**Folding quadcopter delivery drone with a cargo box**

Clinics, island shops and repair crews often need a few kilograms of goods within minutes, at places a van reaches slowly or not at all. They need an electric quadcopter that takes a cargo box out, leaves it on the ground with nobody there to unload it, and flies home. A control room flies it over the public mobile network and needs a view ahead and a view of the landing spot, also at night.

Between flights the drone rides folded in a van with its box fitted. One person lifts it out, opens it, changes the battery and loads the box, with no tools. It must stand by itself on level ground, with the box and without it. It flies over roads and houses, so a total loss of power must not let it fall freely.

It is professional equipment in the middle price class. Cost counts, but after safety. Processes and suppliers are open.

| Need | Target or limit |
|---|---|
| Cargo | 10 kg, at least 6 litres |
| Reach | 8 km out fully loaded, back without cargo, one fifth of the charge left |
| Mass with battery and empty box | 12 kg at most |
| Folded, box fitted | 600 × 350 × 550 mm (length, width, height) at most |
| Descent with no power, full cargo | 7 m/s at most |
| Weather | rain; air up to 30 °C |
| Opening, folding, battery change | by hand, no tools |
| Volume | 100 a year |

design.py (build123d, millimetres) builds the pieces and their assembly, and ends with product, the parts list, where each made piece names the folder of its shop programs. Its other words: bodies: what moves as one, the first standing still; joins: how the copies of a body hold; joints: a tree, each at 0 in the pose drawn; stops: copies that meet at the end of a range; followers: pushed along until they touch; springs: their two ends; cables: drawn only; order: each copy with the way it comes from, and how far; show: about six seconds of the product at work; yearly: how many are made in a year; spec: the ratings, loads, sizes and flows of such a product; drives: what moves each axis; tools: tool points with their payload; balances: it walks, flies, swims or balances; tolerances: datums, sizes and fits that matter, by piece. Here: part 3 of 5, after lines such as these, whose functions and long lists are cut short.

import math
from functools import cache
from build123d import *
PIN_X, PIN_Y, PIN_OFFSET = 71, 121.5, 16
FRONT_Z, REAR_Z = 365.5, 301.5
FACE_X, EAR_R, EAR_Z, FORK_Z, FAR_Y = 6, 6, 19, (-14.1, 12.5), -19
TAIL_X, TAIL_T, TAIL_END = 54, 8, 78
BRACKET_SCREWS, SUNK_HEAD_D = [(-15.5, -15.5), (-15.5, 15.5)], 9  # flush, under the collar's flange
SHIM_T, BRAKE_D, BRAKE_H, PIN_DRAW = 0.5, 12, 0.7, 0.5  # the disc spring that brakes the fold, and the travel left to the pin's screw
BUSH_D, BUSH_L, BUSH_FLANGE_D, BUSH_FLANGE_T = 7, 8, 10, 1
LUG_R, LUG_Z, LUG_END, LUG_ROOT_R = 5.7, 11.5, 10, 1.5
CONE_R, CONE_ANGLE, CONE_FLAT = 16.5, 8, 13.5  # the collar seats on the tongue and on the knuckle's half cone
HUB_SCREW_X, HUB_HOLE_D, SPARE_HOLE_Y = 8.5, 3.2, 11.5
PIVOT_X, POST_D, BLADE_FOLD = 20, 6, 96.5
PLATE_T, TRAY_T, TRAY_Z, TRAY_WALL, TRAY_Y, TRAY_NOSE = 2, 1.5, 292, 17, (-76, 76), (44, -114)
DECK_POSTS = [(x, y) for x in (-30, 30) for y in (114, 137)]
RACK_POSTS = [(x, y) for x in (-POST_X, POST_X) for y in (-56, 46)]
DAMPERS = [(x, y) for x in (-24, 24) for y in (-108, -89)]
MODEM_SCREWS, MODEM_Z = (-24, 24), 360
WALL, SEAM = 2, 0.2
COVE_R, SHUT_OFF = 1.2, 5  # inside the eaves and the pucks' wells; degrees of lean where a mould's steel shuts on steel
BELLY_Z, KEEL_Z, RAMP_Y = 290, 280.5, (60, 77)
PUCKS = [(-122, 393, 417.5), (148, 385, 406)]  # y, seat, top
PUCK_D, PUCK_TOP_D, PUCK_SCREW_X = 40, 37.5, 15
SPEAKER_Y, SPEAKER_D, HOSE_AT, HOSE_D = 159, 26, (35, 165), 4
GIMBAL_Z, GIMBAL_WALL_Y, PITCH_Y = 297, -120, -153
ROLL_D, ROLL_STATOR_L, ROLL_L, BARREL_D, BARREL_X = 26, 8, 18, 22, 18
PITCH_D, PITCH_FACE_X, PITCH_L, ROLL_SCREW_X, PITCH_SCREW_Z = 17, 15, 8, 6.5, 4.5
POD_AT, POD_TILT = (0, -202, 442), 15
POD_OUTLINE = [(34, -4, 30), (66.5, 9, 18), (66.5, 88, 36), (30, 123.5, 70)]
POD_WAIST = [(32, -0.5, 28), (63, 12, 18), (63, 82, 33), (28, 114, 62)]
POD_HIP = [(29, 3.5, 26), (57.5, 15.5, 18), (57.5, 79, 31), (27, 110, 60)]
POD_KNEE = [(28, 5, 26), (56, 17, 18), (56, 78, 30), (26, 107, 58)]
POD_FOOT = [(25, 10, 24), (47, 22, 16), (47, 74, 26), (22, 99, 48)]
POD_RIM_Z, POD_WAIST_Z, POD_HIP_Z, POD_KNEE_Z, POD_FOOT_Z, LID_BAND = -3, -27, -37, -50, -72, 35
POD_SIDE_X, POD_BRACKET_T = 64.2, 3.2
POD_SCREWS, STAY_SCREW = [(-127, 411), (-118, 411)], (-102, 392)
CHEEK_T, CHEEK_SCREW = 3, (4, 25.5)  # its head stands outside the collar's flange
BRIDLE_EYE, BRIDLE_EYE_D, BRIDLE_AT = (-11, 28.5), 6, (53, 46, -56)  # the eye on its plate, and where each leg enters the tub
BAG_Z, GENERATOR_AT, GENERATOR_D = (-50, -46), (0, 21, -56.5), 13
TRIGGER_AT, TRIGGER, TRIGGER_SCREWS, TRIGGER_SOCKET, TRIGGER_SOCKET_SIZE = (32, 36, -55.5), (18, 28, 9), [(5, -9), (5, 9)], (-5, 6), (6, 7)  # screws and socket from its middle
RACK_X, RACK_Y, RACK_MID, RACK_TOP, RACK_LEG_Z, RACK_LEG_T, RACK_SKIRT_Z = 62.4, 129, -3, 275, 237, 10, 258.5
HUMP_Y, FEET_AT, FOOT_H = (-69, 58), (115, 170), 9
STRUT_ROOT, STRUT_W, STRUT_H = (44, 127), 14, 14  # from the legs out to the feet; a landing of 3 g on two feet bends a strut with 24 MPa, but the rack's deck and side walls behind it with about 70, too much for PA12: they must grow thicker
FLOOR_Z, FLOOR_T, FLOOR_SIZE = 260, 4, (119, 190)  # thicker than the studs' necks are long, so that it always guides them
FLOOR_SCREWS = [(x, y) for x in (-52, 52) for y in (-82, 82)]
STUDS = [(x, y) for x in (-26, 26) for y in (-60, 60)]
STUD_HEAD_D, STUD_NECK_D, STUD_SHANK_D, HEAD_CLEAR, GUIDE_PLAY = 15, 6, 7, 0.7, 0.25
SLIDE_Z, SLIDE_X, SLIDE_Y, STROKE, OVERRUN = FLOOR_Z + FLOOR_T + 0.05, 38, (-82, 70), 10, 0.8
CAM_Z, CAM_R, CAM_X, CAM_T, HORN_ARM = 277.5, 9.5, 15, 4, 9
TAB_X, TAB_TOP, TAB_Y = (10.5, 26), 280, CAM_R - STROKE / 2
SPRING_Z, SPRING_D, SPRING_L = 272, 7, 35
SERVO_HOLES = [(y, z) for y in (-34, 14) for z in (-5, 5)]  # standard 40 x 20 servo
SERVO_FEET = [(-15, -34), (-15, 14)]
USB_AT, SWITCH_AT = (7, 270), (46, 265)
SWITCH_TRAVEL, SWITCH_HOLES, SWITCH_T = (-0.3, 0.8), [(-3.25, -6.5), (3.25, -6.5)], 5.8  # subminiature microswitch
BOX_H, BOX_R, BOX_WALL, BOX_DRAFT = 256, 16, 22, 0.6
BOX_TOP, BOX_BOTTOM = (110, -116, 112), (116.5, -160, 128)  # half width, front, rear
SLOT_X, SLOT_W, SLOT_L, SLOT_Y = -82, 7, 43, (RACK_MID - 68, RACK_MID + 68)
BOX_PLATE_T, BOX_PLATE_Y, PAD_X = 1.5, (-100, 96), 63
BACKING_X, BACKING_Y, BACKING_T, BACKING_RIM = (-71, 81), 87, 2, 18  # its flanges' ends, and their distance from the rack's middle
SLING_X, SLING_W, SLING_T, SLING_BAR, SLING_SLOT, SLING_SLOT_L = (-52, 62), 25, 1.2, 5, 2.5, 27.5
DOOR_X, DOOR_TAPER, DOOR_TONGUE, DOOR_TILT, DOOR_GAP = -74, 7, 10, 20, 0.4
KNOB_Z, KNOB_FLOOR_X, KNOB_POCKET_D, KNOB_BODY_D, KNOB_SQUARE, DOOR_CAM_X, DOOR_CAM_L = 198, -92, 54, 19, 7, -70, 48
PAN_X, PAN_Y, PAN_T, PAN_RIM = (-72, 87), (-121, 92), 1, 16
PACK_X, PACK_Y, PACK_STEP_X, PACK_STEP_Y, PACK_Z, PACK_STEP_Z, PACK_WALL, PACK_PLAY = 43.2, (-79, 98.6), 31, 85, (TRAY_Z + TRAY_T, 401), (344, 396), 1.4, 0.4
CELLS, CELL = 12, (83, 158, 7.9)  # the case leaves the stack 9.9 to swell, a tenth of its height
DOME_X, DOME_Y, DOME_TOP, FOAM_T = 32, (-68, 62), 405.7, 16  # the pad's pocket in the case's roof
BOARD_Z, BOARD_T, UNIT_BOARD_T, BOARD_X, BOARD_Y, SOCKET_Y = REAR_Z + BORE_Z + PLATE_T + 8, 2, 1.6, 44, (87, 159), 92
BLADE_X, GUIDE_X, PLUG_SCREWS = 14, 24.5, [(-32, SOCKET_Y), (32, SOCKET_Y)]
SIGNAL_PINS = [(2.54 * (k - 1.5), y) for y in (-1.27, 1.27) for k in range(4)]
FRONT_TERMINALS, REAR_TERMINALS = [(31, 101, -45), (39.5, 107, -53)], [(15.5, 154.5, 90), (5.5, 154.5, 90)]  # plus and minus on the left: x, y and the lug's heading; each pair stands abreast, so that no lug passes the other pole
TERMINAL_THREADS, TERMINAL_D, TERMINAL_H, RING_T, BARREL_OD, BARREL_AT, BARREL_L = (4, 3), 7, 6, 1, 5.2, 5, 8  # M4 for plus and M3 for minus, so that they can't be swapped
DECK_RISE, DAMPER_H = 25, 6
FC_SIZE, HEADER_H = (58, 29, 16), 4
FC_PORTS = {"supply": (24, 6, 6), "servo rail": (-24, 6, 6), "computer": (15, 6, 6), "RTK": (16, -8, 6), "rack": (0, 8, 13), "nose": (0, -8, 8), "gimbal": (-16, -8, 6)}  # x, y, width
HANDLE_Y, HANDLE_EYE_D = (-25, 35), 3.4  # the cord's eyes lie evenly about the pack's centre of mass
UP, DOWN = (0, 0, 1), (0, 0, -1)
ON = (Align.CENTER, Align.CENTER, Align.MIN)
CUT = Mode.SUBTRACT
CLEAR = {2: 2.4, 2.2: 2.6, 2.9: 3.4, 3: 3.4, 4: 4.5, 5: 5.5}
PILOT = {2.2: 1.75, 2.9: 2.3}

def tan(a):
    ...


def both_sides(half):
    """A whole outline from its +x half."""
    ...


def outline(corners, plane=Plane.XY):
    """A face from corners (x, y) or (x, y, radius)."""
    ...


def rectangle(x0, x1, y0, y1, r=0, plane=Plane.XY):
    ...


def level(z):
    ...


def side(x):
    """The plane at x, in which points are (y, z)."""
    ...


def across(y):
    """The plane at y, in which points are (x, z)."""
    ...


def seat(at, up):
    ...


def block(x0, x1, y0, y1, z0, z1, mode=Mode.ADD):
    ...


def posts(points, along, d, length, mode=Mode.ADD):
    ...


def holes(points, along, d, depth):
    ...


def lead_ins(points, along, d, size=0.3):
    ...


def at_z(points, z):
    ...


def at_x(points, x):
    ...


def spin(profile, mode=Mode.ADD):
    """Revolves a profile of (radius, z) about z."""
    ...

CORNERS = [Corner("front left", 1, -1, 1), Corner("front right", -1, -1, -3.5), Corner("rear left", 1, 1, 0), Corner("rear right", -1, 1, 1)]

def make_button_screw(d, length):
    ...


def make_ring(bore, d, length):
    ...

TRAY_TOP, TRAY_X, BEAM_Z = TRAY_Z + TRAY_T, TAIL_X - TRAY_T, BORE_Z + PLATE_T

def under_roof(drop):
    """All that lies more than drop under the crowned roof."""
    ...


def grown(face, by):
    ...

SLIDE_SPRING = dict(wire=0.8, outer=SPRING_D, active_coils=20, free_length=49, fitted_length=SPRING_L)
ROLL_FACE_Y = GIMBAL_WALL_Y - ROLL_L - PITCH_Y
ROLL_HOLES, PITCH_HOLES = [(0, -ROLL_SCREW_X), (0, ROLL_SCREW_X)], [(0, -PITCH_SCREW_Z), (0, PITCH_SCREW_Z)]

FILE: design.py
BARREL_END = PITCH_FACE_X - PITCH_L


@cache
def make_gimbal_motor_half(d, length, screw_x):
    """Stator or bell of a gimbal motor; its mounting face is at z = 0, its shaft is hollow."""
    with BuildPart() as half:
        Cylinder(d / 2, length, align=ON)
        chamfer(half.edges().filter_by(GeomType.CIRCLE), 0.4)
        Hole(1.75)
        holes([(-screw_x, 0, 0), (screw_x, 0, 0)], UP, 2, 3.4)
    return half.part


def make_gimbal_yoke():
    r = BARREL_D / 2
    with BuildPart() as yoke:
        posts([(0, ROLL_FACE_Y, 0)], (0, -1, 0), ROLL_D - 2, 3)
        posts([(BARREL_END + 2.5, 0, 0)], (1, 0, 0), BARREL_D, BARREL_X - BARREL_END - 2.5)
        extrude(outline([(9.6, 5), (16, 5), (16, ROLL_FACE_Y, 5), (9.6, ROLL_FACE_Y)]), 5, both=True)
        holes([(PITCH_FACE_X, 0, 0)], (-1, 0, 0), PITCH_D + 1.2, 8)
        holes([(BARREL_X, 0, 0)], (-1, 0, 0), 2 * r - 2.4, 0.8)
        holes(at_x(PITCH_HOLES, BARREL_X), (-1, 0, 0), CLEAR[2], 4)
        holes(at_x(PITCH_HOLES, BARREL_X), (-1, 0, 0), 4.4, 1.8)
        holes([(x, ROLL_FACE_Y, z) for x, z in ROLL_HOLES], (0, -1, 0), CLEAR[2], 3)
        holes([(x, ROLL_FACE_Y - 1.2, z) for x, z in ROLL_HOLES], (0, -1, 0), 4.4, 2)
        holes([(0, ROLL_FACE_Y, 0)], (0, -1, 0), 3.5, 3)
        block(0, 13.8, ROLL_FACE_Y - 7, ROLL_FACE_Y, -0.8, 0.8, CUT)  # the camera's lead
    return yoke.part


def make_gimbal_cap():
    with BuildPart() as cap:
        spin([(0, 1.4), (0, 2.2), (8.4, 2.2), (8.4, 2.6), (9.7, 2.6), (9.7, 0), (8.6, 0), (8.6, 1.4)])
    return cap.part


def make_camera_barrel():
    r = BARREL_D / 2
    with BuildPart() as barrel:
        posts([(-BARREL_X + 1.2, 0, 0)], (1, 0, 0), BARREL_D, BARREL_X + BARREL_END + 0.9)
        extrude(rectangle(-11, 6, -6.5, 6.5, 6.4, across(-5)), r - 3, dir=(0, -1, 0))  # eye
        holes([(BARREL_END, 0, 0)], (1, 0, 0), PITCH_D + 0.6, 3)
        holes([(BARREL_END - 1.2, 0, 0)], (-1, 0, 0), BARREL_D - 2.4, 30)
        block(-7, 5.8, 6, 7.8, -6, 6)  # seat of the camera
        holes(at_x(PITCH_HOLES, BARREL_END), (-1, 0, 0), CLEAR[2], 1.2)
        holes([(BARREL_END, 0, 0)], (-1, 0, 0), 3.5, 1.2)
        holes([(-1, -5, 0)], (0, -1, 0), 7, 10)
        holes([(-1, -r - 0.8, 0)], (0, -1, 0), 9.2, 2)
    return barrel.part


def make_barrel_cap():
    with BuildPart() as cap:
        spin([(0, 0), (BARREL_D / 2, 0, 1), (BARREL_D / 2, 1.2), (BARREL_D / 2 - 1.3, 1.2), (BARREL_D / 2 - 1.3, 3.2), (BARREL_D / 2 - 2.3, 3.2), (BARREL_D / 2 - 2.3, 1.2), (0, 1.2)])
    return cap.part


def make_gimbal_camera():
    with BuildPart() as camera:
        block(-6.5, 3.4, 0, 6, -6, 6)
        posts([(-1, 0, 0)], (0, -1, 0), 7.5, 8.4)
    return camera.part


def make_disc(d, thick):
    with BuildPart() as disc:
        Cylinder(d / 2, thick, align=ON)
    return disc.part


# ---------------------------------------------------------------- parachute pod
POD = Pos(*POD_AT) * Rot(POD_TILT, 0, 0)
CATCHES = [(way, y) for way in (1, -1) for y in (32, 62)]
TUB_INSET, TRIGGER_SEAT, TRIGGER_FLOOR = 2, Pos(*TRIGGER_AT), 2


def pod_section(half, z, inset=0):
    face = outline(both_sides(half), level(z))
    return grown(face, -inset) if inset else face


def over_puck(wall):
    """The room that the front antenna's puck takes under the pod, in the pod's frame."""
    return Solid.make_cylinder(PUCK_D / 2 + 1.5 + wall, 40 + wall, Plane((0, PUCKS[0][0], PUCKS[0][2] - 38.5))).moved(POD.inverse())


def pod_body(wall):
    rows = [(POD_FOOT, POD_FOOT_Z + wall, wall), (POD_KNEE, POD_KNEE_Z, wall), (POD_HIP, POD_HIP_Z, wall), (POD_WAIST, POD_WAIST_Z, wall),
            (POD_OUTLINE, POD_RIM_Z - 4, TUB_INSET + wall), (POD_OUTLINE, POD_RIM_Z + 6 + wall, TUB_INSET + wall)]
    with BuildPart() as body:
        loft([pod_section(*row) for row in rows], ruled=True)
        add(under_roof(-1 - wall).moved(POD.inverse()), mode=CUT)
        add(over_puck(wall), mode=CUT)
    return body.part


def pod_lug():
    """In the fuselage's frame: the left lug for the stay's screws, and the gusset that runs forward from it."""
    (near, z), (far, _) = POD_SCREWS
    with BuildPart() as lug:
        extrude(rectangle(near - 5, far + 5, z - 3.5, z + 3.5, 1.5, side(POD_SIDE_X)), 12, dir=(-1, 0, 0))
        loft([rectangle(52, POD_SIDE_X - 0.3, z - 6, z + 3, 0, across(near - 4)), rectangle(52, 55.5, z - 4, z - 2, 0, across(near - 30))])
    return lug.part


def make_pod_tub():
    outer, room, skin, lug, back = pod_body(0), pod_body(WALL), pod_body(0.9), pod_lug(), POD.inverse()
    seam = Solid.make_box(140, 1.6, POD_RIM_Z + 4 - BRIDLE_AT[2], Plane((-70, BRIDLE_AT[1] - 0.8, BRIDLE_AT[2])))
    seam -= Solid.make_box(84, 10, 80, Plane((-42, BRIDLE_AT[1] - 5, -70)))  # the bridle's legs rip out along it to the rim
    with BuildPart() as tub:
        add(outer)
        add([lug.moved(back) - seam, lug.mirror(Plane.YZ).moved(back) - seam])
        add([room, seam & skin], mode=CUT)
        for way in (1, -1):
            for p in at_x(POD_SCREWS, way * POD_SIDE_X):
                add(Solid.make_cylinder(3.4, 10, Plane(p, z_dir=(-way, 0, 0))).moved(back))
                add(Solid.make_cylinder(PILOT[2.9] / 2, 8, Plane(p, z_dir=(-way, 0, 0))).moved(back), mode=CUT)
            x, y, z = BRIDLE_AT
            holes([(way * (x - 8), y, z)], (way, 0, 0), 6, 14)
        wall = POD_OUTLINE[1][0] - TUB_INSET
        for way, y in CATCHES:  # barbs whose 45 degree faces let the lid go when the ejector fires
            extrude(outline([(way * (wall - 0.5), POD_RIM_Z + 1.4), (way * (wall + 0.9), POD_RIM_Z + 2.8), (way * (wall - 0.5), POD_RIM_Z + 5.5)], across(y)), 5, both=True)
        (x, y, z), (width, length, _), inside = TRIGGER_AT, TRIGGER, pod_body(1)
        add(Solid.make_box(width, length, 12, Plane((x - width / 2, y - length / 2, z - 12))) & inside)
        add(Solid.make_box(20, 10, 10, Plane((-10, GENERATOR_AT[1] - 5, GENERATOR_AT[2] - 12.5))) & inside)
        holes([(-12.2, *GENERATOR_AT[1:])], (1, 0, 0), GENERATOR_D + 0.2, 24.4)
        holes([(x + u, y + v, z) for u, v in TRIGGER_SCREWS], DOWN, CLEAR[2], TRIGGER_FLOOR)
        holes([(x + u, y + v, z - TRIGGER_FLOOR) for u, v in TRIGGER_SCREWS], DOWN, 4.4, 20)
        holes([(x + TRIGGER_SOCKET[0], y + TRIGGER_SOCKET[1], z)], DOWN, 12, 20)  # for the lead's plug, over the hood's bung
    return tub.part


def lid_top(drop, x0=-80, x1=80):
    """All under the lid's dome, from x0 to x1."""
    dome = Edge.make_three_point_arc((0, -12, 9.5 - drop), (0, 60, 15.7 - drop), (0, 132, 9.5 - drop))
    corners = [dome @ 1, Vector(0, 132, -60), Vector(0, -12, -60), dome @ 0]
    axis = Axis((0, 0, -330), (0, 1, 0))
    fan = Solid.revolve(Face(Wire([dome, *(Edge.make_line(a, b) for a, b in zip(corners, corners[1:]))])).rotate(axis, -15), 30, axis)
    return fan & Solid.extrude(outline([(x0 - 6, -50), (x1 + 6, -50), (x1 - 0.5, 20), (x0 + 0.5, 20)], across(-20)), (0, 160, 0))


def make_pod_lid():
    wall = POD_OUTLINE[1][0] - TUB_INSET
    with BuildPart() as lid:
        loft([pod_section(POD_OUTLINE, POD_RIM_Z), pod_section(POD_OUTLINE, POD_RIM_Z + 6), pod_section(POD_OUTLINE, POD_RIM_Z + 7.5, 1.5), pod_section(POD_OUTLINE, 18, 7)], ruled=True)
        add(lid_top(1.8) + lid_top(0, -LID_BAND, LID_BAND) + lid_top(-0.6, LID_BAND - 2, LID_BAND + 0.5) + lid_top(-0.6, -LID_BAND - 0.5, 2 - LID_BAND), mode=Mode.INTERSECT)  # band, with a bead along each edge
        with BuildPart(mode=CUT):
            loft([pod_section(POD_OUTLINE, POD_RIM_Z - 1, TUB_INSET - SEAM), pod_section(POD_OUTLINE, POD_RIM_Z + 6, TUB_INSET - SEAM)])
            loft([pod_section(POD_OUTLINE, POD_RIM_Z + 6, TUB_INSET + 1.5), pod_section(POD_OUTLINE, 16, 9)])
            add(lid_top(3.6), mode=Mode.INTERSECT)
        for way, y in CATCHES:
            block(way * wall, way * (wall + 1), y - 5.5, y + 5.5, POD_RIM_Z + 2.1, POD_RIM_Z + 5.6, CUT)
    return lid.part


CHEEK_EYE_R = BRIDLE_EYE_D / 2 + 4


def cheek_plane(c):
    """On a front hinge base's face: x toward the pin, y up."""
    return Plane(c.origin + c.out * FACE_X, c.aside, c.aside.cross(Vector(UP)))


def bridle_plate(way):
    """The cheek round a front arm's root; way is 1 for the left one. It takes the opening shock from its eye into the hinge base, past the printed pod."""
    with BuildPart() as plate:
        with BuildSketch():
            add(outline([(-23.5, -22, 2), (-9, -22, 1), (-9, 0), (8.5, 0), (8.5, 29.5, 3), (-11, 29.5), (-11, 27), (-23.5, 27, 4)]))
            with Locations(BRIDLE_EYE):
                Circle(CHEEK_EYE_R)
            Circle(CONE_R + 0.4, mode=CUT)
        extrude(amount=CHEEK_T)
        holes(at_z(BRACKET_SCREWS, 0), UP, CLEAR[4], CHEEK_T)
        with Locations(*(seat(p, (0, 0, -way)) for p in at_z(BRACKET_SCREWS, CHEEK_T if way > 0 else 0))):
            Cone(SUNK_HEAD_D / 2, SUNK_HEAD_D / 2 - CHEEK_T, CHEEK_T, align=ON, mode=CUT)
        holes(at_z([CHEEK_SCREW], 0), UP, CLEAR[2.9], CHEEK_T)
        holes(at_z([BRIDLE_EYE], 0), UP, BRIDLE_EYE_D, CHEEK_T)
        for z, along in ((0, UP), (CHEEK_T, DOWN)):
            lead_ins(at_z([BRIDLE_EYE], z), along, BRIDLE_EYE_D, 1)
    return plate.part


def make_bridle_plate_left():
    return bridle_plate(1)


def make_bridle_plate_right():
    return bridle_plate(-1)


def pod_bracket(way):
    """In the fuselage's frame: the stay from the bridle plate and the shell up to the pod."""
    c, x, top = CORNERS[way < 0], way * POD_SIDE_X, FRONT_Z + EAR_Z
    boss = cheek_plane(c).from_local_coords(CHEEK_SCREW)
    stay = [(-143, top + 0.3), (-110, top + 0.3), (-107, top + 3.5), (-97, top + 3.5, 2), (-97, 399, 3), (-113, 415, 2), (-132, 415, 2), (-132, 406), (-143, top + 9)]
    with BuildPart() as bracket:
        extrude(outline(stay, side(x)), POD_BRACKET_T, dir=(way, 0, 0))
        posts([boss], -c.out, 6.5, 8)
        add(Solid.make_box(20, 60, 60, Plane((FACE_X, -30, -30))).moved(c.root), mode=CUT)
        block(way * 50, way * (POD_SIDE_X - 2.6), -145, -120, top, top + 11, CUT)
        with Locations(*(Pos(x, -115 + 4 * k, 405.5 - 2.5 * k) * Rot(-35, 0, 0) for k in range(3))):
            Box(12, 1.8, 6, mode=CUT)
        holes([boss], -c.out, PILOT[2.9], 7.2)
        holes(at_x([*POD_SCREWS, STAY_SCREW], x), (way, 0, 0), CLEAR[2.9], POD_BRACKET_T)
    return bracket.part


def make_pod_bracket_left():
    return pod_bracket(1)


def make_pod_bracket_right():
    return pod_bracket(-1)


def pod_packing(low, high):
    """The room in tub and lid between two heights."""
    with BuildPart() as pack:
        inset = TUB_INSET + WALL + 0.1
        rows = [pod_section(half, z, WALL + 0.1) for half, z in ((POD_KNEE, POD_KNEE_Z), (POD_HIP, POD_HIP_Z), (POD_WAIST, POD_WAIST_Z))]
        loft([*rows, pod_section(POD_OUTLINE, POD_RIM_Z - 4, inset), pod_section(POD_OUTLINE, POD_RIM_Z + 6, inset), pod_section(POD_OUTLINE, 16, 9.5)], ruled=True)
        block(-80, 80, -20, 140, low, high, Mode.INTERSECT)
        add(under_roof(-1.1 - WALL).moved(POD.inverse()), mode=CUT)
        for way in (1, -1):  # it is packed round the bosses of the stays' screws
            block(way * 53.5, way * 70, 58, 80, low, -45, CUT)
    return pack.part


def make_parachute_canopy():
    """A slider on its lines holds the opening to 6 g."""
    room = pod_packing(BAG_Z[1], 16)
    with BuildPart() as pack:
        add(room)
        add(lid_top(3.7), mode=Mode.INTERSECT)
        add(over_puck(2 * WALL + 0.1), mode=CUT)
    return pack.part


def make_parachute_ejector():
    """A gas generator under a folded bag as wide as the pod. The bag swells to the rim, pops the lid and throws the canopy clear."""
    bag = pod_packing(*BAG_Z)
    with BuildPart() as ejector:
        add(bag)
        add(over_puck(2 * WALL + 0.1) & Solid.make_box(80, 80, 30, Plane((-40, 20, BAG_Z[1]))))
        add(over_puck(WALL + 0.1), mode=CUT)
        for way in (1, -1):  # the bridle's legs pass its edge
            block(way * 43, way * 60, BRIDLE_AT[1] - 4, BRIDLE_AT[1] + 4, *BAG_Z, CUT)
        x, y, _ = TRIGGER_AT  # the trigger lies in a notch, and comes out once the canopy is lifted
        block(x - TRIGGER[0] / 2 - 0.5, x + TRIGGER[0] / 2 + 0.5, y - TRIGGER[1] / 2 - 0.5, y + TRIGGER[1] / 2 + 0.5, *BAG_Z, CUT)
        posts([(-12, *GENERATOR_AT[1:])], (1, 0, 0), GENERATOR_D, 24)
        posts([GENERATOR_AT], UP, 8, BAG_Z[0] - GENERATOR_AT[2])
    return ejector.part


def make_parachute_trigger():
    """It runs on the aircraft's 5 V, which also keeps its back-up cell charged; drawn with its lead's plug in it."""
    with BuildPart() as trigger:
        add(make_case(*TRIGGER))
        posts(at_z([TRIGGER_SOCKET], 0), DOWN, *TRIGGER_SOCKET_SIZE)
        holes(at_z(TRIGGER_SCREWS, 0), UP, 2, 4)
    return trigger.part


@cache
def make_case(width, length, high):
    """A bought electronic unit in its case."""
    with BuildPart() as case:
        extrude(rectangle(-width / 2, width / 2, -length / 2, length / 2, min(width, length) / 8), high, dir=UP)
        chamfer(case.edges().group_by(Axis.Z)[-1], 0.6)
    return case.part


# ---------------------------------------------------------------- release rack
FLOOR_TOP = FLOOR_Z + FLOOR_T
FEET = [(sx * FEET_AT[0], RACK_MID + sy * FEET_AT[1]) for sx in (1, -1) for sy in (1, -1)]
SPRING_X, SPRING_Y = TAB_X[1] - SPRING_D / 2, TAB_Y + PLATE_T

def make_rack():
    inner, deck, middle = RACK_Y - RACK_LEG_T, RACK_TOP - 2.4, side(0).shift_origin((0, RACK_MID, 0))
    with BuildPart() as rack:
        extrude(outline(both_sides([(RACK_Y, RACK_LEG_Z), (RACK_Y, RACK_TOP, 18)]), middle), RACK_X, both=True)
        extrude(outline([(HUMP_Y[0], deck), (HUMP_Y[0], 286, 2), (HUMP_Y[1], 286), (RAMP_Y[1], 277.5), (RAMP_Y[1], deck)], side(0)), RACK_X, both=True)
        extrude(rectangle(-56, 56, HUMP_Y[0] + 2, HUMP_Y[1], 4, level(285)), BELLY_Z - 285 - SEAM, dir=UP)
        extrude(outline(both_sides([(inner, RACK_LEG_Z), (inner, RACK_SKIRT_Z, 12)]), middle), RACK_X, both=True, mode=CUT)
        extrude(outline(both_sides([(inner, RACK_LEG_Z), (inner, 254), (inner + 6.5, 258), (inner + 6.5, deck, 14)]), middle), RACK_X - 2.2, both=True, mode=CUT)
        block(2.2 - RACK_X, RACK_X - 2.2, HUMP_Y[0] + 2, HUMP_Y[1] + 2, deck - 1, 283, CUT)
        block(-SLIDE_X, SLIDE_X, HUMP_Y[1], HUMP_Y[1] + 8, deck - 1, 277, CUT)  # the rear studs' heads
        extrude(rectangle(-54, 54, HUMP_Y[0] + 4, HUMP_Y[1] - 2, 2, level(280)), 12, dir=UP, mode=CUT)
        extrude(rectangle(-34.5, 34.5, 225, 246, 6, across(RACK_MID)), RACK_Y + 1, both=True, mode=CUT)
        for y in (-99, 99):  # ribbed deck
            with Locations((0, y, RACK_TOP)):
                with GridLocations(16, 1, 6, 1):
                    Box(7, 14, 6, mode=CUT)
        for way in (1, -1):
            extrude(outline([(-17, 278), (17, 278), (13, 298, 2), (6, 298), (4, 294), (-4, 294), (-6, 298), (-13, 298, 2)], side(way * (RACK_X + 1.2))), 2, dir=(way, 0, 0))  # ear
            block(way * (RACK_X - 1), way * (RACK_X + 1.3), -15, 15, 278, 285)
            block(way * 51, way * 59, HUMP_Y[1] + 3, HUMP_Y[1] + 13, deck - 1, 290, CUT)  # square hole in the hump's corner
            holes([(way * RACK_X, y, z) for y in (-9.5, 9.5) for z in (288.5, 294.5)], (way, 0, 0), 2, 4)
            x, z = SLIDE_X + GUIDE_PLAY, SLIDE_Z + PLATE_T + GUIDE_PLAY
            guide = [(x, FLOOR_TOP), (x + 2, FLOOR_TOP), (x + 2, deck + 1), (SLIDE_X - 2, deck + 1), (SLIDE_X - 2, z), (x, z)]
            extrude(outline([(way * x, z) for x, z in guide], across(SLIDE_Y[0] - 3)), SLIDE_Y[1] - SLIDE_Y[0] + STROKE + OVERRUN + 6, dir=(0, 1, 0))
            for y in (SLIDE_Y[0] - 3, SLIDE_Y[1] + STROKE + OVERRUN):  # the slide's stops
                block(way * 20, way * (SLIDE_X + 1), y, y + 3, FLOOR_TOP, deck + 1)
        block(-SLIDE_X, SLIDE_X, SPRING_Y + SPRING_L, SPRING_Y + SPRING_L + 3, SLIDE_Z + PLATE_T + 2, SPRING_Z + 5)  # the spring's seat
        posts([(SPRING_X, SPRING_Y + SPRING_L, SPRING_Z)], (0, -1, 0), SPRING_D - 2.2, SPRING_L - STROKE - 3)
        posts(at_z(FLOOR_SCREWS, FLOOR_TOP), UP, 7, deck + 1 - FLOOR_TOP)
        holes(at_z(FLOOR_SCREWS, FLOOR_TOP), UP, PILOT[2.9], 9.7)
        with BuildSketch(level(RACK_LEG_Z)):  # struts, which pass clear of the hinge pins' way down
            for x, y in FEET:
                root = Vector(math.copysign(STRUT_ROOT[0], x), RACK_MID + math.copysign(STRUT_ROOT[1], y))
                SlotCenterPoint((root + Vector(x, y)) / 2, (x, y), STRUT_W)
        extrude(amount=STRUT_H)
        holes(at_z(FEET, RACK_LEG_Z), UP, 4.2, 6)
        holes(at_z(FEET, RACK_LEG_Z + 2.8), UP, 5.6, 3.2)  # the feet's beads snap in
        extrude(rectangle(USB_AT[0] - 12, USB_AT[0] + 12, USB_AT[1] - 5.5, USB_AT[1] + 5.5, 2.5, side(RACK_X)), 0.8, dir=(-1, 0, 0), mode=CUT)
        extrude(rectangle(USB_AT[0] - 7.6, USB_AT[0] + 7.6, USB_AT[1] - 2.6, USB_AT[1] + 2.6, 2, side(RACK_X)), 3, dir=(-1, 0, 0), mode=CUT)
        block(RACK_X - 3, RACK_X, SWITCH_AT[0] - 4.1, SWITCH_AT[0] + 4.1, SWITCH_AT[1] - 2.1, SWITCH_AT[1] + 2.1, CUT)
    return rack.part


def make_rack_foot():
    with BuildPart() as foot:
        spin([(0, -FOOT_H), (4, -FOOT_H, 1.5), (4.8, 0), (2.1, 0), (2.1, 2.8), (2.6, 2.8), (1.6, 5), (0, 5)])
    return foot.part


def make_usb_socket():
    with BuildPart() as socket:
        extrude(rectangle(-7.5, 7.5, -2.5, 2.5, 2), 11, dir=DOWN)
        extrude(rectangle(-4.2, 4.2, -1.3, 1.3, 1.2), 6.5, dir=DOWN, mode=CUT)  # USB-C
        block(-3.3, 3.3, -0.35, 0.35, -6.5, -1.5)
    return socket.part


def make_mode_switch():
    with BuildPart() as switch:
        block(-4, 4, -2, 2, -7, -0.5)
        block(-2.5, -0.5, -1, 1, -0.5, 1.2)
    return switch.part


def make_rack_floor():
    with BuildPart() as floor:
        extrude(rectangle(-FLOOR_SIZE[0] / 2, FLOOR_SIZE[0] / 2, -FLOOR_SIZE[1] / 2, FLOOR_SIZE[1] / 2, 6), FLOOR_T, dir=UP)
        windows = [(-7, 33, -44, 43), (-33, -13, -26, 6), (-33, -13, 22, 43), (-13, 13, 50, 85), (-13, 13, -72, -51)]
        windows += [(*sorted((way * x0, way * x1)), y0, y1) for way in (1, -1) for x0, x1, y0, y1 in ((41, 54.5, -45, 35), (41, 54.5, 57, 72), (19, 42, 76, 89), (19, 42, -89, -76))]
        for window in windows:
            extrude(rectangle(*window, 4), FLOOR_T, dir=UP, mode=CUT)
        extrude(rectangle(54, 64, SWITCH_AT[0] - 6, SWITCH_AT[0] + 6, 2), FLOOR_T, dir=UP, mode=CUT)
        holes(at_z(STUDS, 0), UP, STUD_HEAD_D + 0.6, FLOOR_T)
        holes(at_z(RACK_POSTS, 0), UP, CLEAR[4], FLOOR_T)
        holes(at_z(FLOOR_SCREWS + SERVO_FEET, 0), UP, CLEAR[2.9], FLOOR_T)
        with BuildSketch():  # the switch is set against the shut slide
            with Locations(*((x, SLIDE_Y[0] + y) for x, y in SWITCH_HOLES)):
                SlotOverall(4.6, 3, rotation=90)
        extrude(amount=FLOOR_T, mode=CUT)
    return floor.part


TAB_ROOT = TAB_Y + 2 * PLATE_T


def slide_blank(tab_tip):
    """The hook slide in the flat, with its tab reaching to tab_tip."""
    window = [(-24, -50, 4), (TAB_X[1] + 4, -50, 4), (TAB_X[1] + 4, TAB_ROOT + 4, 2), (TAB_X[1], TAB_ROOT + 4, 2), (TAB_X[1], tab_tip), (TAB_X[0], tab_tip), (TAB_X[0], TAB_ROOT + 4, 2), (0, TAB_ROOT + 4, 2), (0, 22, 3), (-24, 22, 4)]
    with BuildSketch() as blank:
        add(rectangle(-SLIDE_X, SLIDE_X, *SLIDE_Y, 2))
        for face in (outline(window), rectangle(-12, 12, 30, 62, 5), rectangle(-12, 12, -73, -57, 5)):
            add(face, mode=CUT)
        wide, ahead, behind = STUD_HEAD_D + 2, STUD_NECK_D / 2 + 0.4, STROKE + OVERRUN + STUD_HEAD_D / 2 + 0.6
        with Locations(*((x, y + (ahead - behind) / 2) for x, y in STUDS)):  # hooks: a slot's end lies under each head, and the head's cone pushes it straight back
            SlotOverall(ahead + behind, wide, rotation=90, mode=CUT)
    return blank.sketch


def make_hook_slide():
    blank, top = slide_blank(TAB_ROOT), TAB_TOP - SLIDE_Z
    with BuildPart() as slide:
        extrude(blank, PLATE_T, dir=UP)
        extrude(outline([(TAB_ROOT, 0), (TAB_Y, 0, 2 * PLATE_T), (TAB_Y, top), (TAB_Y + PLATE_T, top), (TAB_Y + PLATE_T, PLATE_T, PLATE_T), (TAB_ROOT, PLATE_T)], side(TAB_X[0])), TAB_X[1] - TAB_X[0], dir=(1, 0, 0))
    return slide.part


def make_slide_spring():
    return make_ring(SPRING_D - 2 * SLIDE_SPRING["wire"], SPRING_D, SPRING_L)


SERVO_FLANGE_X, SPLINE_D, HORN_T, CAM_HOLES = (-2, 0.5), 6, 4, [(0, 0), (0, -HORN_ARM)]


def make_release_servo():
    """Standard 40 x 20 x 38 case; its shaft lies on the x axis."""
    with BuildPart() as servo:
        extrude(rectangle(-30, 10, -10, 10, 1.5, side(-30)), 38, dir=(1, 0, 0))
        block(*SERVO_FLANGE_X, -37.5, 17.5, -9, 9)
        posts([(8, 0, 0)], (1, 0, 0), 13, 2)
        holes(at_x(SERVO_HOLES, SERVO_FLANGE_X[0]), (1, 0, 0), 3.6, 3)
        holes([(10, 0, 0)], (-1, 0, 0), SPLINE_D + 0.1, 8)
    return servo.part


def make_servo_output():
    """The 25-tooth shaft with the metal horn that is sold with it."""
    with BuildPart() as shaft:
        posts([(2.1, 0, 0)], (1, 0, 0), SPLINE_D, CAM_X - 2.1)
        posts([(CAM_X, 0, 0)], (-1, 0, 0), 8.4, HORN_T)
        extrude(rectangle(-HORN_ARM - 3.4, 1, -3.2, 3.2, 3, side(CAM_X)), HORN_T, dir=(-1, 0, 0))
        holes([(CAM_X, y, 0) for _, y in CAM_HOLES], (-1, 0, 0), 3, 7)
    return shaft.part


def make_servo_bracket():
    low = FLOOR_TOP - CAM_Z
    with BuildPart() as bracket:
        block(-20, SERVO_FLANGE_X[0], -38, 18, low, -10.2)
        for y0, y1 in ((-38, -30.2), (10.2, 18)):
            extrude(outline([(-20, low), (SERVO_FLANGE_X[0], low), (SERVO_FLANGE_X[0], 9), (-11, 9), (-20, -5)], across(y0)), y1 - y0, dir=(0, 1, 0))
        holes(at_x(SERVO_HOLES, SERVO_FLANGE_X[0]), (-1, 0, 0), PILOT[2.9], 8)
        holes(at_z(SERVO_FEET, low), UP, PILOT[2.9], 10)
    return bracket.part


def make_release_cam():
    """An eccentric on the servo's horn: 0.6 N m moves the slide under 10 kg."""
    with BuildPart() as cam:
        posts([(0, -STROKE / 2, 0)], UP, 2 * CAM_R, CAM_T)
        holes(at_z(CAM_HOLES, 0), UP, HUB_HOLE_D, CAM_T)
    return cam.part


def make_closed_switch():
    with BuildPart() as switch:
        block(-6.4, 6.4, -8, -1.5, 0, SWITCH_T)
        holes(at_z(SWITCH_HOLES, 0), UP, 2.1, SWITCH_T)
        block(0.45, 4.55, -5 + SWITCH_TRAVEL[0], -3.2 + SWITCH_TRAVEL[1], 0, 3.55, CUT)
        block(0.95, 4.05, -3, 0, 0.35, 3.05, CUT)
    return switch.part


def make_switch_nut_plate():
    with BuildPart() as plate:
        extrude(rectangle(-6.4, 6.4, -9.5, -3.5, 1.5), PLATE_T, dir=UP)
        holes(at_z(SWITCH_HOLES, 0), UP, 2, PLATE_T)
    return plate.part


def make_switch_plunger():
    """Drawn pressed, as the closed slide holds it."""
    with BuildPart() as plunger:
        block(0.5, 4.5, -5, -3.2, 0.1, 3.5)
        block(1, 4, -3.2, 0, 0.4, 3)
    return plunger.part


# The parachute's opening loads the full box with 630 N, 39 degrees aft of straight down, and its foam with 0.8 MPa at most. Two slings tie the cargo to the studs past the foam.
DOOR_CAM_W = 16
STRIKE_Y, DOOR_SILL = (RACK_MID - DOOR_CAM_W / 2 - 0.5, RACK_MID + 36), BOX_WALL + 0.02


def box_half(z):
    return BOX_BOTTOM[0] + (BOX_TOP[0] - BOX_BOTTOM[0]) * z / BOX_H


def box_section(x, inset, r=0):
    """The box's outline across x; it narrows away from the door."""
    inset += (x + BOX_TOP[0] - BOX_R) * tan(BOX_DRAFT) * (inset > 0)
    low, high = inset, BOX_H - inset
    front, rear = (lambda z, k=k: BOX_BOTTOM[k] + (BOX_TOP[k] - BOX_BOTTOM[k]) * z / BOX_H for k in (1, 2))
    return outline([(front(low) + inset, low, r), (rear(low) - inset, low, r), (rear(high) - inset, high, r), (front(high) + inset, high, r)], side(x))


def box_width(grow=0):
    return Solid.extrude(outline(both_sides([(box_half(-5) + grow, -5), (box_half(BOX_H + 5) + grow, BOX_H + 5)]), across(-200)), (0, 400, 0))


def box_body():
    with BuildPart() as body:
        extrude(box_section(0, 0), 130, both=True)
        add(box_width(), mode=Mode.INTERSECT)
        fillet(body.edges(), BOX_R)
        with BuildPart() as tab:
            extrude(Pos(0, RACK_MID) * outline([(-90, -26), (-109, -26), (-118, -23, 4), (-118, 23, 4), (-109, 26), (-90, 26)], level(BOX_H - BOX_WALL + 1)), BOX_WALL - 1, dir=UP)
            fillet([e for e in tab.edges().group_by(Axis.Z)[-1] if e.center().X < -95], 3)
    return body.part


def box_room():
    with BuildPart() as room:
        loft([box_section(-135, BOX_WALL, 10), box_section(BOX_TOP[0] - BOX_WALL + 3, BOX_WALL, 10)])
    return room.part


def box_roof_cores(past=0):
    with BuildPart() as cores:
        for y in SLOT_Y:
            extrude(rectangle(SLOT_X - SLOT_W / 2, SLOT_X + SLOT_W / 2, y - SLOT_L / 2, y + SLOT_L / 2, 1.5, level(BOX_H + past)), BOX_WALL + 4 + past, dir=DOWN)
        extrude(rectangle(-108, -84, RACK_MID - 12.5, RACK_MID + 12.5, 1.5, level(BOX_H + past)), 11 + past, dir=DOWN)
        extrude(rectangle(DOOR_CAM_X - 2, DOOR_CAM_X + 4, *STRIKE_Y, 1.5, level(BOX_H + past)), BOX_WALL + 4 + past, dir=DOWN)  # for the door's cam
        posts(at_z(STUDS, BOX_H + past), DOWN, STUD_SHANK_D + 0.4, BOX_WALL + 4 + past)
    return cores.part


def box_floor_cores(past=0):
    """Slots for the door's tongues."""
    with BuildPart() as cores:
        for y in SLOT_Y:
            extrude(rectangle(SLOT_X - SLOT_W / 2, SLOT_X + SLOT_W / 2, y - SLOT_L / 2, y + SLOT_L / 2, 1.5, level(-past)), BOX_WALL + 4 + past, dir=UP)
    return cores.part


def make_cargo_box():
    body, room, cores = box_body(), box_room(), [box_roof_cores(1), box_floor_cores(1)]
    with BuildPart() as box:
        add(body)
        add(room, mode=CUT)
        add(cores, mode=CUT)
    return box.part


def door_section(x):
    """The sill is flat; top and ends taper inward, so that the door can tilt out."""
    sill = DOOR_SILL + (x + BOX_TOP[0] - BOX_R) * tan(BOX_DRAFT)
    inset = BOX_WALL + DOOR_GAP + (x + BOX_TOP[0]) * tan(DOOR_TAPER)
    front, rear = (lambda z, k=k: BOX_BOTTOM[k] + (BOX_TOP[k] - BOX_BOTTOM[k]) * z / BOX_H for k in (1, 2))
    low, high = BOX_WALL + DOOR_GAP + (x + BOX_BOTTOM[0]) * tan(DOOR_TAPER), BOX_H - inset
    return outline([(front(sill) + low, sill, 10), (rear(sill) - low, sill, 10), (rear(high) - inset, high, 10), (front(high) + inset, high, 10)], side(x))


def door_tongue_fingers():
    """What the mould's outer half reaches under the door to form the tongues' backs. Their sides and undersides shut on the inner half, and taper."""
    root, foot, half, start, back = BOX_WALL + 0.3, BOX_WALL - DOOR_TONGUE, SLOT_L / 2 - 1.5, -125, SLOT_X - 3.3
    flare = (back - start) * tan(SHUT_OFF)
    with BuildPart() as fingers:
        for y in SLOT_Y:
            extrude(outline([(start, foot - flare), (back + 0.5, foot), (back, root), (start, root + 0.8)], across(y)), half + flare, both=True)
        plans = [outline([(start, y - half - flare), (back, y - half), (SLOT_X, y - half), (SLOT_X, y + half), (back, y + half), (start, y + half + flare)]) for y in SLOT_Y]
        extrude(plans, BOX_H, dir=UP, mode=Mode.INTERSECT)
    return fingers.part


def make_box_door():
    """It stands with two tongues in the floor, and its cam locks behind the metal of the backing plate."""
    fingers, foot, knob = door_tongue_fingers(), BOX_WALL - DOOR_TONGUE, (RACK_MID, KNOB_Z)
    with BuildPart() as door:
        loft([door_section(x) for x in (-120, DOOR_X)], ruled=True)
        add(box_width(-1), mode=Mode.INTERSECT)
        loft([rectangle(-96 - k, 78 + k, 44 - k, 155 + k, 12, side(x)) for x, k in ((DOOR_X - 18, 0), (DOOR_X + 1, 2))], mode=CUT)
        for y in SLOT_Y:
            loft([rectangle(SLOT_X - 3.3, SLOT_X + deep, y - half, y + half, 0, level(z)) for z, deep, half in ((BOX_WALL + 1, 3.4, SLOT_L / 2 - 1.5), (foot, 0.8, SLOT_L / 2 - 1.5))])
        add(fingers, mode=CUT)
        with Locations(seat((KNOB_FLOOR_X, *knob), (-1, 0, 0))):
            Cone(KNOB_POCKET_D / 2, KNOB_POCKET_D / 2 + 2, 22, align=ON, mode=CUT)
        with Locations(seat((DOOR_X, *knob), (-1, 0, 0))):
            Cone(KNOB_BODY_D / 2, KNOB_BODY_D / 2 + 0.2, 20, align=ON, mode=CUT)
    return door.part


KNOB_END = DOOR_CAM_X - KNOB_FLOOR_X  # along the latch's axis, from the floor of its pocket


def make_door_latch_housing():
    with BuildPart() as housing:
        spin([(6.05, -2), (22, -2), (22, 0), (KNOB_BODY_D / 2, 0), (KNOB_BODY_D / 2, KNOB_END - 0.1), (6.05, KNOB_END - 0.1)])
    return housing.part


def make_door_knob():
    with BuildPart() as knob:
        spin([(0, -5), (10, -5), (10, -2.1), (6, -2.1), (6, KNOB_END), (0, KNOB_END)])
        extrude(rectangle(-17, 17, -3, 3, 2.5, level(-4)), 12.5, dir=DOWN)  # wing
        block(-KNOB_SQUARE / 2, KNOB_SQUARE / 2, -KNOB_SQUARE / 2, KNOB_SQUARE / 2, KNOB_END, KNOB_END + PLATE_T - 0.2)
        holes([(0, 0, KNOB_END + PLATE_T)], DOWN, 4, 10)
    return knob.part


def make_door_cam():
    r, square = DOOR_CAM_W / 2, KNOB_SQUARE / 2 + 0.1
    with BuildPart() as cam:
        extrude(rectangle(-r, DOOR_CAM_L, -r, r, r - 1), PLATE_T, dir=UP)
        block(-square, square, -square, square, 0, PLATE_T, CUT)
    return cam.part


def make_floor_pan():
    """Its flanges carry the cargo across the open side to the box's end walls."""
    (near, far), t = PAN_X, PAN_T
    channel = [(near, PAN_RIM), (near, 0, 2 * t), (far, 0, 2 * t), (far, PAN_RIM), (far - t, PAN_RIM), (far - t, t, t), (near + t, t, t), (near + t, PAN_RIM)]
    with BuildPart() as pan:
        extrude(outline(channel, across(PAN_Y[0])), PAN_Y[1] - PAN_Y[0], dir=(0, 1, 0))
    return pan.part


def make_box_plate():
    edge = both_sides([(77, BOX_PLATE_Y[0], 12), (77, -46, 3), (88, -38, 3), (88, 38, 3), (77, 46, 3), (77, BOX_PLATE_Y[1], 12)])
    with BuildPart() as plate:
        extrude(outline(edge), BOX_PLATE_T, dir=UP)
        for window in ((-54, 54, -44, 44), (-13, 13, 54, 80), (-13, 13, -80, -54)):
            extrude(rectangle(*window, 8), BOX_PLATE_T, dir=UP, mode=CUT)
        holes(at_z(STUDS, 0), UP, STUD_SHANK_D + 0.3, BOX_PLATE_T)
        holes(at_z(FLOOR_SCREWS, 0), UP, 8, BOX_PLATE_T)
        holes([(x, 35, 0) for x in (-82, 82)], UP, 4, BOX_PLATE_T)
    return plate.part


def make_guide_pad():
    with BuildPart() as pad:
        extrude(outline([(0, 0), (15, 0), (15, 2.5), (4, 2.5), (4, 7), (2.5, 7), (0, 2.5)], across(0)), 20, both=True)
        with Locations((9, 0, 2.5)):
            with GridLocations(1, 13, 1, 3):
                Box(6, 3, 6, mode=CUT)
    return pad.part


BACKING_TOP = BOX_H - BOX_WALL - 0.7
BACKING_Z, RIM_Z = BACKING_TOP - BACKING_T, BACKING_TOP - BACKING_RIM


def make_backing_plate():
    """A channel under the roof; the slings hang in slots of its flanges."""
    t, (x0, x1) = BACKING_T, BACKING_X
    channel = both_sides([(BACKING_Y, BACKING_TOP, 2 * t), (BACKING_Y, RIM_Z), (BACKING_Y - t, RIM_Z), (BACKING_Y - t, BACKING_Z, t)])
    with BuildPart() as plate:
        extrude(Pos(0, RACK_MID) * outline(channel, side(x0)), x1 - x0, dir=(1, 0, 0))
        extrude(rectangle(DOOR_CAM_X - 7, 0, -60, 60, 4, level(BACKING_Z)), t, dir=UP)  # the strike of the door's cam
        extrude(rectangle(-54, 60, -44, 44, 12, level(BACKING_Z)), t, dir=UP, mode=CUT)
        block(DOOR_CAM_X - 0.5, DOOR_CAM_X + PLATE_T + 0.5, *STRIKE_Y, BACKING_Z, BACKING_TOP, CUT)
        holes(at_z(STUDS, BACKING_Z), UP, CLEAR[5], t)
        for x in SLING_X:
            extrude(rectangle(x - SLING_SLOT_L / 2, x + SLING_SLOT_L / 2, RIM_Z + SLING_BAR, RIM_Z + SLING_BAR + SLING_SLOT, 1, across(RACK_MID)), BACKING_Y + 1, both=True, mode=CUT)
    return plate.part


def sling_section(x):
    """Down from one flange, under the floor pan and up to the other; each end is turned round the bar under its slot."""
    t, low, top = SLING_T, BOX_WALL + (x + BOX_TOP[0] - BOX_R) * tan(BOX_DRAFT), RIM_Z + SLING_BAR
    outer, inner = [], []
    for way, end in ((-1, PAN_Y[0]), (1, PAN_Y[1])):
        y, foot = RACK_MID + way * BACKING_Y, end + way * 1.5
        outer += [(y + way * t, top + t, t), (y + way * t, RIM_Z - 5), (foot + way * t, low, 1 + t)][::-way]
        inner += [(y - way * (BACKING_T + t), top + t, t), (y - way * (BACKING_T + t), RIM_Z - 1), (y, RIM_Z - 5), (foot, low + t, 1)][::-way]
    return outline(outer + inner[::-1], side(x))


def cargo_sling(x):
    with BuildPart() as sling:
        loft([sling_section(x + way * SLING_W / 2) for way in (1, -1)])
        for way in (1, -1):
            block(x - SLING_W, x + SLING_W, RACK_MID + way * BACKING_Y, RACK_MID + way * (BACKING_Y - BACKING_T), RIM_Z, RIM_Z + SLING_BAR, CUT)
    return sling.part


def stud_profile():
    """About the underside of the flange. The coned shoulder centres it in the rack's floor; the head stands clear over the slide until the box hangs."""
    z = BOX_H + BOX_PLATE_T
    shoulder, floor, top, head = BACKING_TOP - z, FLOOR_Z - z, FLOOR_TOP - 0.2 - z, SLIDE_Z + PLATE_T + HEAD_CLEAR - z
    r, neck, shank, flange = STUD_HEAD_D / 2, STUD_NECK_D / 2, STUD_SHANK_D / 2, STUD_HEAD_D / 2 + 1.5
    return [(0, shoulder - 9), (2, shoulder - 9), (2.5, shoulder - 8.5), (2.5, shoulder - 1.5), (2, shoulder - 1.5), (2, shoulder), (shank, shoulder), (shank, 0), (flange, 0), (flange, floor), (r, floor),
            (r, top - 1), (r - 1, top), (neck, top), (neck, head), (r, head), (r, head + 0.8), (1.5, head + 0.8 + r - 1.5), (0, head + 0.8 + r - 1.5)]


def make_box_stud():
    with BuildPart() as stud:
        spin(stud_profile())
    return stud.part


# ---------------------------------------------------------------- battery and electronics
PLUG, PLUG_BASE, BLADE_SLOT, EAR_T, PAD_HOLE_D = (56, 9), 4, (12.4, 2.4), 3, 3
BOARD_TOP, CASE_END, DOME_CEILING = BOARD_Z + BOARD_T, PACK_STEP_Y - PACK_WALL, DOME_TOP - PACK_WALL
SOCKET_Z = (BOARD_TOP + PLUG_BASE + 0.5, PACK_STEP_Z[0] + 6)
CELLS_FRONT, CELLS_FLOOR = PACK_Y[0] + PACK_WALL + 0.3, PACK_Z[0] + PACK_WALL
CELLS_END, CELLS_TOP = CELLS_FRONT + CELL[1], CELLS_FLOOR + CELLS * CELL[2]
TERMINALS = [[(way * x, y, 90 + way * (heading - 90)) for rows in (FRONT_TERMINALS, REAR_TERMINALS) for way in (1, -1) for x, y, heading in [rows[pole]]] for pole in (0, 1)]  # plus, minus; by corner


def make_battery_case():
    """A sleeve, open at the rear. Floor, roof and handle are one piece, so no joint bears the pack's weight or its swelling."""
    front, (low, high), w = PACK_Y[0], PACK_Z, PACK_WALL
    with BuildPart() as case:
        extrude(outline(both_sides([(PACK_X, front, 1), (PACK_X, CASE_END)]), level(low)), high - low, dir=UP)
        chamfer(case.edges().group_by(Axis.Z)[0].sort_by(Axis.Y)[:-1], 0.8)
        block(-DOME_X - w, DOME_X + w, DOME_Y[0] - w, DOME_Y[1] + w, high, DOME_TOP)
        block(w - PACK_X, PACK_X - w, front + w, CASE_END, low + w, high - w, CUT)
        block(-DOME_X, DOME_X, *DOME_Y, high - w, DOME_CEILING, CUT)
        for y in HANDLE_Y:  # ribs with eyes for the carrying cord
            extrude(outline(both_sides([(DOME_X + w, DOME_TOP), (DOME_X + w, DOME_TOP + 1), (6, DOME_TOP + HANDLE_EYE_D + 1.5)]), across(y)), 3, both=True)
            holes([(0, y - 3, DOME_TOP + HANDLE_EYE_D / 2 + 0.1)], (0, 1, 0), HANDLE_EYE_D, 6)
        with Locations((0, (front + CASE_END) / 2, (low + high) / 2)):  # the ducts' air washes the cells' edges through these
            with GridLocations(2 * PACK_X, 37, 2, 4):
                with Locations(*((0, 0, 9.5 * (k - 4.5)) for k in range(9))):
                    Box(2 * w + 0.2, 33, 7, mode=CUT)
        with Locations((0, front, high - 33)):  # vents
            with GridLocations(10, 1, 7, 1):
                Box(2.5, 2 * w + 0.2, 36, mode=CUT)
    return case.part


def make_battery_lid():
    """The sleeve's rear end. It slides on last, over the protection board and into the socket's groove, when all their joints have been made in the open."""
    rear, (low, high), (floor, ceiling), w, x, lip = PACK_Y[1], PACK_Z, PACK_STEP_Z, PACK_WALL, PACK_STEP_X, PACK_WALL + 0.15
    step = lambda k: outline([(CASE_END, floor + k), (rear - k, floor + k), (rear - k, ceiling - 5 - k / 2), (rear - 3 - k / 2, ceiling - k), (CASE_END, ceiling - k)], side(0))
    with BuildPart() as lid:
        extrude(outline(both_sides([(PACK_X, CASE_END), (PACK_X, PACK_STEP_Y, 1)]), level(low)), high - low, dir=UP)
        extrude(rectangle(lip - PACK_X, PACK_X - lip, low + lip, high - lip, 0, across(CASE_END)), 2.4, dir=(0, -1, 0))
        extrude(rectangle(lip + w - PACK_X, PACK_X - lip - w, low + lip + w, high - lip - w, 0, across(CASE_END)), 2.4, dir=(0, -1, 0), mode=CUT)
        for way in (1, -1):  # ribs beside the opening
            block(way * (x - w), way * (x + 3), CASE_END - 2.4, CASE_END, low + lip, high - lip)
        extrude(step(0), x, both=True)  # its top rear edge is bevelled, so that it can't catch under the bay's rim
        extrude(step(w), x - w, both=True, mode=CUT)
        block(-PLUG[0] / 2 - 0.1, PLUG[0] / 2 + 0.1, CASE_END, PACK_STEP_Y, SOCKET_Z[0] - 0.1, floor + w, CUT)
        block(1.3 - PLUG[0] / 2, PLUG[0] / 2 - 1.3, CASE_END, SOCKET_Y + PLUG[1] / 2 - 1.3, floor, floor + w, CUT)
    return lid.part


def make_battery_cells():
    """Twelve semi-solid pouch cells of 570 Wh a litre, lying flat in a sealed shrink sleeve, with their tabs to the rear."""
    x = CELL[0] / 2
    with BuildPart() as cells:
        block(-x, x, CELLS_FRONT, CELLS_END, CELLS_FLOOR, CELLS_TOP)
        for k in range(1, CELLS):
            z = CELLS_FLOOR + k * CELL[2]
            block(-x, x, CELLS_END - 1.5, CELLS_END, z - 0.3, z + 0.3, CUT)
    return cells.part


def make_battery_pad():
    """Soft open-cell foam: squeezed 9 % on new cells, and 57 % when they have swollen by 8 %."""
    with BuildPart() as pad:
        extrude(rectangle(1 - DOME_X, DOME_X - 1, DOME_Y[0] + 1, DOME_Y[1] - 1, 2), FOAM_T, dir=UP)
    return pad.part


def make_battery_socket():
    """On the pack, with every contact sunk. Its insert floats 1.2 mm each way in the frame, whose groove sits on the lid's floor."""
    (low, high), floor, half = SOCKET_Z, PACK_STEP_Z[0], PLUG[0] / 2
    with BuildPart() as socket:
        block(-half, half, CASE_END - SOCKET_Y, PLUG[1] / 2, low, high)
        block(-half, half, CASE_END - SOCKET_Y, PLUG[1] / 2, floor, floor + PACK_WALL, CUT)
        block(1.4 - half, half - 1.4, CASE_END - SOCKET_Y, PLUG[1] / 2 - 1.4, floor, floor + PACK_WALL)
        for way in (1, -1):
            extrude(outline(both_sides([(1.9, low), (1.1, low + 1), (1.1, low + 9)]), side(way * BLADE_X)), 6.5, both=True, mode=CUT)
            holes([(way * GUIDE_X, 0, low)], UP, 4.2, 11.6)
            lead_ins([(way * GUIDE_X, 0, low)], UP, 4.2, 1)
        holes(at_z(SIGNAL_PINS, low), UP, 1.2, 7)
        lead_ins(at_z(SIGNAL_PINS, low), UP, 1.2, 0.5)
    return socket.part


def make_battery_plug():
    """On the board, dead until the pack is in and switched on. The tapered pins centre the socket before the blades touch, and the signal pins mate last.
    Its ears are screwed through the board into the cradle, so that mating doesn't bend the board or load the solder."""
    top = PLUG_BASE
    with BuildPart() as plug:
        block(-PLUG[0] / 2, PLUG[0] / 2, -PLUG[1] / 2, PLUG[1] / 2, 0, top)
        extrude(rectangle(PLUG_SCREWS[0][0] - 4, PLUG_SCREWS[1][0] + 4, -4, 4, 2), EAR_T, dir=UP)
        holes([(x, 0, 0) for x, y in PLUG_SCREWS], UP, CLEAR[2.9], EAR_T)
        for way in (1, -1):
            extrude(outline(both_sides([(1, top), (1, top + 6.5), (0.3, top + 7.5)]), side(way * BLADE_X)), 6, both=True)
            posts([(way * GUIDE_X, 0, top)], UP, 4, 8.5)
            with Locations((way * GUIDE_X, 0, top + 8.5)):
                Cone(2, 0.75, 3, align=ON)
        posts(at_z(SIGNAL_PINS, top), UP, 1, 5)
    return plug.part


@cache
def make_terminal(d):
    """A round tapped post whose spigot is soldered into the board. All of its foot stands on its own pad."""
    with BuildPart() as terminal:
        Cylinder(TERMINAL_D / 2, TERMINAL_H, align=ON)
        posts([(0, 0, 0)], DOWN, PAD_HOLE_D - 0.1, BOARD_T)
        holes([(0, 0, TERMINAL_H)], DOWN, d, TERMINAL_H - 0.6)
    return terminal.part

def barrel_seat(bent):
    """Where a lug's barrel starts; z runs along it. A bent lug's points down, past the board's edge."""
    return seat((BARREL_AT + BARREL_OD / 2, 0, RING_T), DOWN) if bent else seat((BARREL_AT, 0, BARREL_OD / 2), (1, 0, 0))


@cache
def make_ring_lug(d, bent):
    """Crimped on a loom's lead. It is narrow enough to be drawn through the cradle's trough."""
    with BuildPart() as lug:
        extrude(outline([(-TERMINAL_D / 2, -TERMINAL_D / 2, 3.4), (BARREL_AT + 1, -TERMINAL_D / 2, 3), (BARREL_AT + 3, 0), (BARREL_AT + 1, TERMINAL_D / 2, 3), (-TERMINAL_D / 2, TERMINAL_D / 2, 3.4)]), RING_T, dir=UP)
        Hole(d / 2 + 0.15)
        with Locations(barrel_seat(bent)):
            Cylinder(BARREL_OD / 2, BARREL_L, align=ON)
    return lug.part


def on_terminal(pole, k, z=0):
    x, y, heading = TERMINALS[pole][k]
    return Pos(x, y, BOARD_TOP + TERMINAL_H + z) * Rot(0, 0, heading)


BOARD_OUTLINE = both_sides([(BOARD_X, BOARD_Y[0], 2), (BOARD_X, BOARD_Y[1] - 8, 2), (BOARD_X - 8, BOARD_Y[1], 2)])


def make_power_board():
    with BuildPart() as board:
        extrude(outline(BOARD_OUTLINE), BOARD_T, dir=UP)
        holes(at_z(DECK_POSTS + PLUG_SCREWS, 0), UP, 3.2, BOARD_T)
        holes([(x, y, 0) for pole in TERMINALS for x, y, _ in pole], UP, PAD_HOLE_D, BOARD_T)
        with BuildSketch():
            with Locations((-BLADE_X, SOCKET_Y), (BLADE_X, SOCKET_Y)):
                SlotOverall(*BLADE_SLOT)
        extrude(amount=BOARD_T, mode=CUT)
    return board.part


def headers(points, z):
    """Keyed, latching sockets that face up."""
    for x, y, width in points:
        block(x - width / 2, x + width / 2, y - 2.2, y + 2.2, z, z + HEADER_H)
        block(x - width / 2 + 0.6, x + width / 2 - 0.6, y - 1.6, y + 1.6, z + HEADER_H - 1.5, z + HEADER_H, CUT)


def make_flight_controller():
    with BuildPart() as controller:
        add(make_case(*FC_SIZE))
        headers(FC_PORTS.values(), FC_SIZE[2])
    return controller.part


def make_module(width, length, shield, ports):
    """A bought board with its shielding can, on the deck's hole pattern."""
    middle = sum(y for x, y in DECK_POSTS) / 4
    with BuildPart() as module:
        extrude(rectangle(-width / 2, width / 2, middle - length / 2, middle + length / 2, 3), UNIT_BOARD_T, dir=UP)
        block(-23, 23, middle + 6 - length / 2, middle + length / 2 - 6, UNIT_BOARD_T, UNIT_BOARD_T + shield)
        if shield > 6:  # fins
            with Locations((0, middle, UNIT_BOARD_T + shield)):
                with GridLocations(4, 1, 11, 1):
                    Box(2.4, length, shield, mode=CUT)
        headers(ports, UNIT_BOARD_T)
        holes(at_z(DECK_POSTS, 0), UP, 3.2, UNIT_BOARD_T)
    return module.part


def make_modem():
    with BuildPart() as modem:
        extrude(rectangle(-28, 28, -14, 14, 2), 6, dir=UP)
        holes([(x, 0, 0) for x in MODEM_SCREWS], UP, 3, 5.5)
    return modem.part


def make_loudspeaker():
    with BuildPart() as speaker:
        spin([(0, 1.5), (SPEAKER_D / 2 - 1.5, 0.6), (SPEAKER_D / 2 - 1.5, 0), (SPEAKER_D / 2, 0), (SPEAKER_D / 2, 3), (7, 5), (7, 7), (0, 7)])
    return speaker.part


# ---------------------------------------------------------------- assembly
def facing(points, up):
    return [seat(p, up) for p in points]


def each(place):
    """The places that one corner has, for all four."""
    return [p for c in CORNERS for p in place(c)]


GIMBAL, SERVO = Pos(0, PITCH_Y, GIMBAL_Z), Pos(0, 0, CAM_Z)
HALF_TURN = Rot(0, 0, 180)
WAYS = (1, -1)
SIDE_X = TAIL_X + PLATE_T
DECK_Z, RTK_Z = BOARD_TOP + DECK_RISE, FRONT_Z - BEAM_Z - 8
FRONT_POSTS = [(-x, -y) for x, y in DECK_POSTS]
FC_Y, FC_Z = sum(y for x, y in DAMPERS) / 4, TRAY_TOP + DAMPER_H
BMS_Z, BMS = PACK_STEP_Z[0] + 27, (56, 34, 9)
FC, COMPUTER, RTK = Pos(0, FC_Y, FC_Z), Pos(0, 0, DECK_Z), Pos(0, 0, RTK_Z) * Rot(180, 0, 0)
KNOB = Plane((KNOB_FLOOR_X, RACK_MID, KNOB_Z), UP, (1, 0, 0)).location
BRAKE_Z = -LUG_Z - BUSH_FLANGE_T - SHIM_T


def pivots(c, z):
    return [c.hub * Rot(0, 0, a) * Pos(PIVOT_X, 0, z) for a in (0, 180)]


def on_cheek(c, points):
    return facing([cheek_plane(c).from_local_coords(p) + c.out * CHEEK_T for p in points], c.out)


def on_pin(c, z, way=UP):
    return c.root * seat((0, PIN_OFFSET, z), way)


if __name__ == "__main__":
    m4x6, m4x8, m4x10 = (make_button_screw(4, length) for length in (6, 8, 10))
